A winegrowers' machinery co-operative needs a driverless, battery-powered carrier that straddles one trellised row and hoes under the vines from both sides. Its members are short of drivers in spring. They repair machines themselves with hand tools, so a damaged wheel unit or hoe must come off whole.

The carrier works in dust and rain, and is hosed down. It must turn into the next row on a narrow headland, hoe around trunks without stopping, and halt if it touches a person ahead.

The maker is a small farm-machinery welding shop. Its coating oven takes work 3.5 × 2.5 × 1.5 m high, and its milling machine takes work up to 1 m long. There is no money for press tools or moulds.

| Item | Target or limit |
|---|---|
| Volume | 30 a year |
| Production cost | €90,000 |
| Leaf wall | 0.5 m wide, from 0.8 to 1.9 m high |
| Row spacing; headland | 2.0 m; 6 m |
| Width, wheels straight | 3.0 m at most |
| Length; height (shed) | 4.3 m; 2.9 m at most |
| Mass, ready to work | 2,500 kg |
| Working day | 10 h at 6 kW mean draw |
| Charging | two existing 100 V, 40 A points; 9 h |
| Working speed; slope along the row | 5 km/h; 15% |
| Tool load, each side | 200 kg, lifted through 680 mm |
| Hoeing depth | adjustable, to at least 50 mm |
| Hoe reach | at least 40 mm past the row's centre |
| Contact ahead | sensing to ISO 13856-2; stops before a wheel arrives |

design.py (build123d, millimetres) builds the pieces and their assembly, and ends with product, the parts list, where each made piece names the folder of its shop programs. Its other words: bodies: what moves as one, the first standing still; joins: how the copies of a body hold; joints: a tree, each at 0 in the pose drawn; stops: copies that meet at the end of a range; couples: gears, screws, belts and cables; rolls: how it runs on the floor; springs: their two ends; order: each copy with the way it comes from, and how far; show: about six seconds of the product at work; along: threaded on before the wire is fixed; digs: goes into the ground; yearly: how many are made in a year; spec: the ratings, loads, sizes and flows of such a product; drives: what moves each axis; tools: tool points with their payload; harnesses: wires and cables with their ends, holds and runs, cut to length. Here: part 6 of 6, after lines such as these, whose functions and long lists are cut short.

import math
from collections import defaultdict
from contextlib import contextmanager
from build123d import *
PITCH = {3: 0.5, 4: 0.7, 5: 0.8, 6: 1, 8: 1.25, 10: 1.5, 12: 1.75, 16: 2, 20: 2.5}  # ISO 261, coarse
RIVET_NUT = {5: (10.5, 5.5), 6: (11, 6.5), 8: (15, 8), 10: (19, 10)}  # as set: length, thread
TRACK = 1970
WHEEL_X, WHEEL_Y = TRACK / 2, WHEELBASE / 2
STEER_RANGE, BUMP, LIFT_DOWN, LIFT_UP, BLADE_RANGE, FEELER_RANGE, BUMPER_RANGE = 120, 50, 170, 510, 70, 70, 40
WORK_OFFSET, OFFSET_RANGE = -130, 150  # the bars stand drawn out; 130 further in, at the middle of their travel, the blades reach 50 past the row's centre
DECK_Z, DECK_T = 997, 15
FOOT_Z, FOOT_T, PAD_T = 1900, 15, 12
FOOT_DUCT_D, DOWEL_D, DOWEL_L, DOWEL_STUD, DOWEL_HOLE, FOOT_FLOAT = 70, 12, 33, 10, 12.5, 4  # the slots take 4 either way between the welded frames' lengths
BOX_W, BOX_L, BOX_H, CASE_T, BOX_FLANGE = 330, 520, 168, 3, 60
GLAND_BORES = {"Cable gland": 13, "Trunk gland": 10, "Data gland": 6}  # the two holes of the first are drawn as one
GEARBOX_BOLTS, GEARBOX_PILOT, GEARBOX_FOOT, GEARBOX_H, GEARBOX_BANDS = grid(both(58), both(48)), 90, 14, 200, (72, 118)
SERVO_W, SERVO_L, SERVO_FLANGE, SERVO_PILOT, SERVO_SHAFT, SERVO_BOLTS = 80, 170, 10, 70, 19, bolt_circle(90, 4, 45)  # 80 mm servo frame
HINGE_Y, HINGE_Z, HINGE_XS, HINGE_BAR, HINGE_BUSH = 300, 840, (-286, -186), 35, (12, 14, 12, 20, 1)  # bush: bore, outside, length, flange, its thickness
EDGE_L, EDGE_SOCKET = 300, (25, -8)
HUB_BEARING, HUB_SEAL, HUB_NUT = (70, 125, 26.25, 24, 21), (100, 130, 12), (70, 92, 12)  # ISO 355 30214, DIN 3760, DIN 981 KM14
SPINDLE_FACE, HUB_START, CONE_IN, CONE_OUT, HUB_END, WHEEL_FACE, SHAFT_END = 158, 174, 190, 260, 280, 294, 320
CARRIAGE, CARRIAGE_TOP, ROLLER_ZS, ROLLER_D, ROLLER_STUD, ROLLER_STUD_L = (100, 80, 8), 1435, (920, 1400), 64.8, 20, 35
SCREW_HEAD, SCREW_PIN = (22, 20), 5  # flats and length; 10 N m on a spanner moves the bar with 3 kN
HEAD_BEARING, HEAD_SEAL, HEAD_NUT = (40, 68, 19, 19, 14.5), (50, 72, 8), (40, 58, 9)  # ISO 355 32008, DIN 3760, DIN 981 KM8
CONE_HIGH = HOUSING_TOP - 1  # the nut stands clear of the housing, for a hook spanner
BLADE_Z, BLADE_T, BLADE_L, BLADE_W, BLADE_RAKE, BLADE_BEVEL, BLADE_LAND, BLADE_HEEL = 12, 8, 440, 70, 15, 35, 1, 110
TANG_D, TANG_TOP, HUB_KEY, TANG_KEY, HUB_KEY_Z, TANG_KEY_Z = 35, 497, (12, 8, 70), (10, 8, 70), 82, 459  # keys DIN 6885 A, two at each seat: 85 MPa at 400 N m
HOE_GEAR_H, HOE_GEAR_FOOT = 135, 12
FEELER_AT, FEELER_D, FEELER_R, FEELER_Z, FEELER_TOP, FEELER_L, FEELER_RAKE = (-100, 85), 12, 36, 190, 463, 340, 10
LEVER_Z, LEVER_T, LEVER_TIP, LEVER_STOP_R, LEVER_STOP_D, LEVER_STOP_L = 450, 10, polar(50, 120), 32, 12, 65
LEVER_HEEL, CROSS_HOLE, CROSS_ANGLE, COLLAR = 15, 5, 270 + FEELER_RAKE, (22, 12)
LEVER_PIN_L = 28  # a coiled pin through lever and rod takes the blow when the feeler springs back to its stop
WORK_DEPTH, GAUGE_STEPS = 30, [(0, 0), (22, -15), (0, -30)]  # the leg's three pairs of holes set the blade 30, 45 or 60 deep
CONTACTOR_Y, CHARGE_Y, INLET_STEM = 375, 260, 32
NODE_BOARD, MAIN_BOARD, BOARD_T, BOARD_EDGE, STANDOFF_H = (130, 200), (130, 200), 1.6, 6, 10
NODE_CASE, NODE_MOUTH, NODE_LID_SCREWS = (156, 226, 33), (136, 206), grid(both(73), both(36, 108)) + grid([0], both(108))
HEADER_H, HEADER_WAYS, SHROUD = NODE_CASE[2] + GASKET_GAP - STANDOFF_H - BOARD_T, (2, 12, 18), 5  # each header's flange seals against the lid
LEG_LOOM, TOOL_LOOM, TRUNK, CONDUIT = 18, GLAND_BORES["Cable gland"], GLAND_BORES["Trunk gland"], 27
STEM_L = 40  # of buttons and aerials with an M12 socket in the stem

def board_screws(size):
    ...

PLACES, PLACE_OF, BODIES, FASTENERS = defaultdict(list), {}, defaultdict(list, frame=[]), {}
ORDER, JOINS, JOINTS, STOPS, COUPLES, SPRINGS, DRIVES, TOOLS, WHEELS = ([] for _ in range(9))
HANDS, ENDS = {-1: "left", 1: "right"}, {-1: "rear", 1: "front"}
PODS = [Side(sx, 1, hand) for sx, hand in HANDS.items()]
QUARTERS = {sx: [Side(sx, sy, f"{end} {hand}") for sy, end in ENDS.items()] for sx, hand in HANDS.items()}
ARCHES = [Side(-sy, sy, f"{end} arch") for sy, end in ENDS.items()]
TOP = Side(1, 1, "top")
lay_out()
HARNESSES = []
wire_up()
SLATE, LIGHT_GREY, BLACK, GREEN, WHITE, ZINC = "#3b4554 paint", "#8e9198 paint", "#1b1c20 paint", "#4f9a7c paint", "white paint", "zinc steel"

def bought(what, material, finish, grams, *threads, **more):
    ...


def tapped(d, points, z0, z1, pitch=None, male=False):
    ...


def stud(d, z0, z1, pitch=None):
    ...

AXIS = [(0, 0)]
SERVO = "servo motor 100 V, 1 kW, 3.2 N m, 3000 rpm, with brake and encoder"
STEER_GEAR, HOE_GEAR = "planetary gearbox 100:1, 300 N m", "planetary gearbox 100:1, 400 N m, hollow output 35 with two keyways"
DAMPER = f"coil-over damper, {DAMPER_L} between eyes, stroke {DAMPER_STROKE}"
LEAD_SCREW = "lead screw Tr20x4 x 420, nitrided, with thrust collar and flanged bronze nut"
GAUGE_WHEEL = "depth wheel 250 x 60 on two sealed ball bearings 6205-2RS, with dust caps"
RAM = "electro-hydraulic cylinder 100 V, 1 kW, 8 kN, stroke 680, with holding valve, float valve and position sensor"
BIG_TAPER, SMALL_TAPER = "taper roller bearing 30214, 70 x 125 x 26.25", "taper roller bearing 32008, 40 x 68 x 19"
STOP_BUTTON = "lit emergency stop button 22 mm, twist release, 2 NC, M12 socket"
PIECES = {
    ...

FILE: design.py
    "Steer gear case": bought(STEER_GEAR, "aluminium", "aluminium", 6500, tapped(5, SERVO_BOLTS, GEARBOX_H, GEARBOX_H - 14)),
    "Steer gear output": bought(STEER_GEAR, "steel", "ground steel", 4500, tapped(10, AXIS, -47.5, -25.5)),
    "Steer gear input": bought(STEER_GEAR, "steel", "ground steel", 250),
    "Servo stator": bought(SERVO, "aluminium", BLACK, 2700),
    "Servo rotor": bought(SERVO, "steel", "ground steel", 1100),
    "Steer encoder ring": bought("absolute magnetic encoder ring 64, bore 40, bonded", "steel", "steel", 160),
    "Feeler encoder ring": bought("absolute magnetic encoder ring 41, bore 12, bonded", "steel", "steel", 110),
    "Encoder reader": bought("absolute magnetic read head, air gap 0.5 to 2.5, 5 V, RS-485, IP67", "aluminium", BLACK, 25),
    "Greaser": bought("automatic lubricator 250 ml, on an M10 foot with side outlet", "PA6", "#c9c23a plastic", 420, stud(10, -10, 0)),
    "Grease nozzle": bought("grease elbow for 6 mm hose, long M6 stem", "brass", "nickel", 20, stud(6, -DECK_T, 0)),
    "Peg sleeve": bought("rubber buffer sleeve 30 x 38 x 40", "rubber", "black rubber", 22),
    "Lashing eye": bought("bolt-on lashing eye, 1 t", "steel", ZINC, 700),
    "Damper body": bought(DAMPER, "steel", BLACK, 1900),
    "Damper rod": bought(DAMPER, "steel", "chrome", 900),
    "Pillar bush": bought("wrapped composite bush 40 x 44 x 40", "steel", "bronze", 80),
    "Pillar wiper": bought("press-in wiper ring 40 x 44 x 5", "rubber", "black rubber", 3),
    "Bump stop": bought("rubber bump stop 40 x 62 x 20", "rubber", "black rubber", 42),
    "Safety edge": bought(f"pressure-sensitive safety edge {EDGE_L}, ISO 13856-2, two normally closed contact chains, 30 N", "rubber", "black rubber", 350),
    "Ram barrel": bought(RAM, "steel", BLACK, 14000),
    "Ram rod": bought(RAM, "steel", "chrome", 4800),
    "Guide roller": bought(f"sealed combined track roller bearing {ROLLER_D}, stud M20", "steel", "ground steel", 750, stud(ROLLER_STUD, -ROLLER_STUD_L, -6)),
    "Jam nut": {"bought": "ISO4035 M12", "finish": ZINC},
    "Flange bolt M16x40": bought("hex flange bolt M16 x 40, class 8.8, zinc plated, DIN 6921", "steel", ZINC, 114, stud(16, -40, -4)),
    "Shank bolt M16x100": bought("hex bolt with shank M16 x 100, class 8.8, ISO 4014", "steel", ZINC, 190, stud(16, -100, -62)),
    "Shank bolt M12x160": bought("hex bolt with shank M12 x 160, class 8.8, ISO 4014", "steel", ZINC, 153, stud(12, -160, -124)),
    "Shank bolt M6x90": bought("hex bolt with shank M6 x 90, class 8.8, ISO 4014", "steel", ZINC, 22, stud(6, -90, -72)),
    "Round plug": bought("ribbed tube plug 35 x 3", "LDPE", "black plastic", 5),
    "Hoop plug": bought("ribbed tube plug 25 x 2.5", "LDPE", "black plastic", 3),
    "Hoe gear case": bought(HOE_GEAR, "aluminium", "aluminium", 3500, tapped(5, SERVO_BOLTS, HOE_GEAR_H, HOE_GEAR_H - 14)),
    "Hoe gear output": bought(HOE_GEAR, "steel", "ground steel", 3200),
    "Hoe gear input": bought(HOE_GEAR, "steel", "ground steel", 250),
    "Hoe bearing cup": bought(SMALL_TAPER, "bearing steel 100Cr6", "ground steel", 90),
    "Hoe bearing cone": bought(SMALL_TAPER, "bearing steel 100Cr6", "ground steel", 180),
    "Hoe seal": bought("rotary shaft seal 50 x 72 x 8, type AS, nbr", "rubber", "black rubber", 35),
    "Hoe nut": bought("self-locking slotted nut KM8, M40x1.5", "steel", "steel", 85, tapped(HEAD_NUT[0], AXIS, 0, HEAD_NUT[2], 1.5)),
    "Hub key": bought("parallel key DIN 6885 A {} x {} x {}".format(*HUB_KEY), "steel", "steel", 51),
    "Tang key": bought("parallel key DIN 6885 A {} x {} x {}".format(*TANG_KEY), "steel", "steel", 43),
    "Shaft collar": bought("shaft collar 12 x 22 x 12", "steel", ZINC, 22, [{"male": False, "d": 5, "pitch": PITCH[5], "from": [COLLAR[0] / 2, 0, COLLAR[1] / 2], "to": [FEELER_D / 2, 0, COLLAR[1] / 2]}]),
    "Spring anchor": bought("spring anchor post M6", "steel", ZINC, 8, stud(6, -LEVER_T, 0)),
    "Lever stop": bought(f"coiled roll pin {LEVER_STOP_D} x {LEVER_STOP_L}, heavy duty, hardened, ISO 8748", "steel", "blackened steel", 43),
    "Lever pin": bought(f"coiled spring pin {CROSS_HOLE} x {LEVER_PIN_L}, heavy duty, hardened, ISO 8748", "steel", "blackened steel", 3.2),
    "Gauge wheel": bought(GAUGE_WHEEL, "PA6", "black plastic", 2000),
    "Gauge wheel core": bought(GAUGE_WHEEL, "steel", "ground steel", 300),
    "Offset screw": bought(LEAD_SCREW, "steel", "blackened steel", 900),
    "Offset nut": bought(LEAD_SCREW, "phosphor bronze", "bronze", 200),
    "Screw pin": bought(f"slotted spring pin {SCREW_PIN} x {SCREW_HEAD[0]}, ISO 8752", "steel", "blackened steel", 2.3),
    "Grease nipple": bought("grease nipple DIN 71412 A M6", "steel", ZINC, 3, stud(6, -5, 0)),
    "Hinge bush": bought("flanged polymer bush {} x {} x {}".format(*HINGE_BUSH), "acetal (POM)", "grey plastic", 1),
    "Door peg": bought("flat-head shoulder screw M6, shoulder 10 x 3", "steel", ZINC, 7, stud(6, -12, 0)),
    "Battery": bought("lithium-ion battery pack 100 V, 150 Ah, with protection, thermistors, fuse and contactor, IP67", "aluminium", "aluminium", 90000),
    "Inverter": bought("liquid-cooled traction inverter 100 V, 150 A, CAN, safe torque off, brake output, IP67", "aluminium", "aluminium", 4500),
    "Servo drive": bought("servo drive 100 V, 30 A, CAN, safe torque off, brake output, IP67", "aluminium", BLACK, 1000),
    "Converter": bought("isolated DC-DC converter 100 V to 24 V, 380 W, limited to 16 A, load sharing, IP67", "aluminium", "aluminium", 1200),
    "Fuse block": bought("sealed distribution block 125 V with two bars, nine fuses and insulation monitor on CAN", "PA6-GF30 V0", "grey plastic", 1600),
    "Contactor": bought("DC contactor 125 V, 300 A, 24 V coil, with precharge, IP67", "PA6-GF30 V0", "black plastic", 600),
    "Charge contactor": bought("two-pole DC contactor 125 V, 80 A, 24 V coil, IP67", "PA6-GF30 V0", "black plastic", 500),
    "Safety relay": bought("two-channel safety relay 24 V, force-guided contacts 6 A, cross-fault detection, monitored reset, category 4", "PA6-GF30 V0", "yellow plastic", 220),
    "Node case": bought("die-cast enclosure base {1} x {0} x {2} with feet and board bosses, IP67".format(*NODE_CASE), "aluminium", "aluminium", 900,
                        tapped(3, board_screws(NODE_BOARD), STANDOFF_H, CASE_T), tapped(4, NODE_LID_SCREWS, NODE_CASE[2], NODE_CASE[2] - 10)),
    "Node gasket": bought("EPDM rubber lid gasket 2.5 thick, of the enclosure", "rubber", "black rubber", 20),
    **{f"Header {ways}-way": bought(f"sealed board header for Deutsch DT {ways}-way plug, with flange seal", "PA6-GF30 V0", "grey plastic", 10 + 2 * ways) for ways in HEADER_WAYS},
    "Radiator": bought("coolant radiator with header tank and fan 24 V 30 W", "aluminium", BLACK, 2800),
    "Coolant pump": bought("coolant pump 24 V 20 W", "PA6-GF30", "black plastic", 500),
    "Computer": bought("fanless vehicle computer 24 V 25 W, with inertial units", "aluminium", "aluminium", 2200),
    "Sensor switch": bought("PoE Ethernet switch, 24 V supply, 60 W over eight M12 ports, IP67", "aluminium", BLACK, 600),
    "Scanner": bought("canopy scanner, three cameras, PoE", "aluminium", BLACK, 3800),
    "Lidar": bought("spinning lidar sensor, PoE, IP67", "aluminium", "#2c3a48 paint", 400),
    "Corner camera": bought("wide-angle camera, PoE, IP67", "aluminium", "#22283a paint", 380, [{"male": False, "d": 6, "pitch": PITCH[6], "from": [27, 0, -14], "to": [13, 0, -14]}]),
    "Nose camera": bought("obstacle camera 24 V, CAN, M12 stem", "aluminium", BLACK, 60, stud(12, -12, 0, 1)),
    "Camera nut": bought("hex lock nut M12x1", "brass", "nickel", 2, tapped(12, AXIS, 0, 3, 1)),
    "Radio aerial": bought("mobile network modem with aerial, PoE", "ASA", "#22283a plastic", 60, stud(6, -12, 0)),
    "Stop receiver": bought("remote stop radio receiver 24 V, with sealing foot", "ASA", "#22283a plastic", 130),
    "Satellite aerial": bought("RTK satellite receiver with aerial, PoE", "ASA", "white plastic", 550, stud(22, -STEM_L, 0, 1.5)),
    "Stop body": bought(STOP_BUTTON, "PA6", "black plastic", 40, stud(22, -STEM_L, 0, 1.5)),
    "Stop head": bought(STOP_BUTTON, "PC", "#a01e2c plastic", 25),
    "Isolator": bought("lockable battery isolator switch 22 mm, two poles, opens the packs' contactors, IP67", "PA6", "red plastic", 70, stud(22, -STEM_L, 0, 1.5)),
    "Charge inlet": bought("charging socket 125 V, 50 A, with short pilot pin, CAN pins, screw cap and leads", "PA6-GF30 V0", "black plastic", 170, stud(INLET_STEM, -STEM_L, 0, 1.5)),
    "Stem nut": bought("hex lock nut M22x1.5", "brass", "nickel", 10, tapped(22, AXIS, 0, 5, 1.5)),
    "Inlet nut": bought("hex lock nut M32x1.5", "brass", "nickel", 14, tapped(INLET_STEM, AXIS, 0, 5, 1.5)),
    "Drain plug": bought("breather and drain plug M12x1", "PA6", "black plastic", 3, stud(12, -8, 0, 1)),
    "Light bar": bought("LED light bar 24 V 18 W", "PC", "white plastic", 1300),
    "Amber lamp": bought("amber LED flasher 24 V 4 W", "PC", "#ffcf7a plastic", 110),
    "Tunnel light": bought("LED strip lamp 24 V 6 W", "PC", "white plastic", 700),
    "Marker": bought("screw-on yellow reflector 90 x 150", "acrylic", "#e4e62c plastic", 90),
    "Edge trim": bought("edge trim for 3 mm sheet", "PVC", "grey plastic", 80),
    "Pipe clamp": bought("pipe clamp half DIN 3015-1 group 5, 35 mm", "aluminium", "aluminium", 90),
    "Grommet": bought("rubber grommet 40 x 32, 4 mm panel", "rubber", "black rubber", 9),
    "Blind grommet": bought("blind rubber grommet 40, 4 mm panel", "rubber", "black rubber", 14),
    "Leg grommet": bought("rubber grommet 16 x 12, 8 mm panel", "rubber", "black rubber", 2.5),
    "Loom grommet": bought("rubber grommet 70 x 62, 4 mm panel", "rubber", "black rubber", 15),
    "Duct grommet": bought("rubber sleeve grommet 70 x 62, 27 mm wall", "rubber", "black rubber", 35),
    "Roof seal": bought("EPDM sponge rubber cord 4 x 5.5, cut to length", "foam rubber", "black rubber", 9),
    "Lid gasket": bought("self-adhesive EPDM rubber strip 2.5 thick, laid as a frame", "rubber", "black rubber", 150),
    **{name: bought(f"cable gland M22x1.5, {insert}", "PA6", "black plastic", 10, stud(22, -9, 0, 1.5))
       for name, insert in zip(GLAND_BORES, ("with two-hole insert for 8.5 and 4 mm", "for 8 to 11 mm", "for 4 to 7 mm"))},
    **{f"Rivet nut M{d}": bought(f"knurled flush rivet nut M{d}", "steel", ZINC, grams, tapped(d, AXIS, thread - length, -length)) for (d, (length, thread)), grams in zip(RIVET_NUT.items(), (1.5, 3, 5, 8))},
    "Blanking plug": bought("blanking screw M22x1.5", "PA6", "black plastic", 7, stud(22, -9, 0, 1.5)),
    "Leg clip": bought(f"P-clip {LEG_LOOM} mm, M6", "steel", ZINC, 14),
    "Tool clip": bought(f"P-clip {TOOL_LOOM} mm, M6", "steel", ZINC, 11),
    "Conduit clip": bought(f"P-clip {CONDUIT} mm, M6", "steel", ZINC, 18),
    "Tie mount": bought("bonded cable tie mount 26 x 26", "PA6", "black plastic", 1.5),
    "Standoff": bought("hexagon standoff M3 x 10, male and female", "brass", "nickel", 2, stud(3, -5, 0), tapped(3, AXIS, STANDOFF_H, 3)),
    "Dowel": bought("hardened locating pin 12 x 33, taper nose, M10 stud", "steel", "ground steel", 30, stud(DOWEL_STUD, -PAD_T, 0)),
    "Tapping screw": {"bought": "TAPPING 4.2x13", "finish": ZINC},
    **FASTENERS,
}
PIECES["Wheel spindle"]["threads"] = stud(HUB_NUT[0], CONE_OUT, HUB_END - 6, 2)
PIECES["Hoe spindle"]["threads"] = stud(HEAD_NUT[0], CONE_HIGH, CONE_HIGH + 13, 1.5)


def sides(what, value):
    return {f"{hand} {what}": value for hand in HANDS.values()}


def left_turn(inner):
    """The four steering angles at which all wheels roll round one centre."""
    outer = round(math.degrees(math.atan2(WHEEL_Y, WHEEL_Y / math.tan(math.radians(inner)) + TRACK)))
    return {f"{end} {hand} steering": sy * angle for sy, end in ENDS.items() for hand, angle in (("left", inner), ("right", outer))}


product = {
    "name": "Straddle vineyard tool carrier",
    "yearly": 30,
    "pieces": PIECES,
    "bodies": BODIES,
    "joins": JOINS,
    "joints": JOINTS,
    "stops": STOPS,
    "couples": COUPLES,
    "springs": SPRINGS,
    "drives": DRIVES,
    "tools": TOOLS,
    "rolls": {"along": [0, 1, 0], "wheels": WHEELS},
    "digs": BODIES["left blade"] + BODIES["right blade"],
    "harnesses": HARNESSES,
    "order": ORDER,
    "show": [
        {"move": sides("offset", WORK_OFFSET), "seconds": 1},
        {"move": {"roll": 300, **sides("lift", -BLADE_Z - WORK_DEPTH)}, "seconds": 0.8},
        {"move": {"roll": 550, **sides("feeler", 45), **sides("blade", 60)}, "seconds": 0.5},
        {"move": {"roll": 800, **sides("feeler", 0), **sides("blade", 0)}, "seconds": 0.5},
        {"move": {"roll": 1700, **sides("lift", 320)}, "seconds": 3.6},
        {"move": {**left_turn(60), **sides("blade", BLADE_RANGE)}, "seconds": 2},
    ],
    "spec": {"grams": 2500000, "size": [2600, None, 2550], "volts": 100, "run_hours": 10,
             "watts": 6000,  # the mean draw at work; full pull takes up to 48 kW
             "work": [{"drive": f"{hand} lift", "by": "motor", "out": f"{hand} lift", "travel": LIFT_DOWN + LIFT_UP, "newtons": 2000, "rated": 5000} for hand in HANDS.values()]},
}
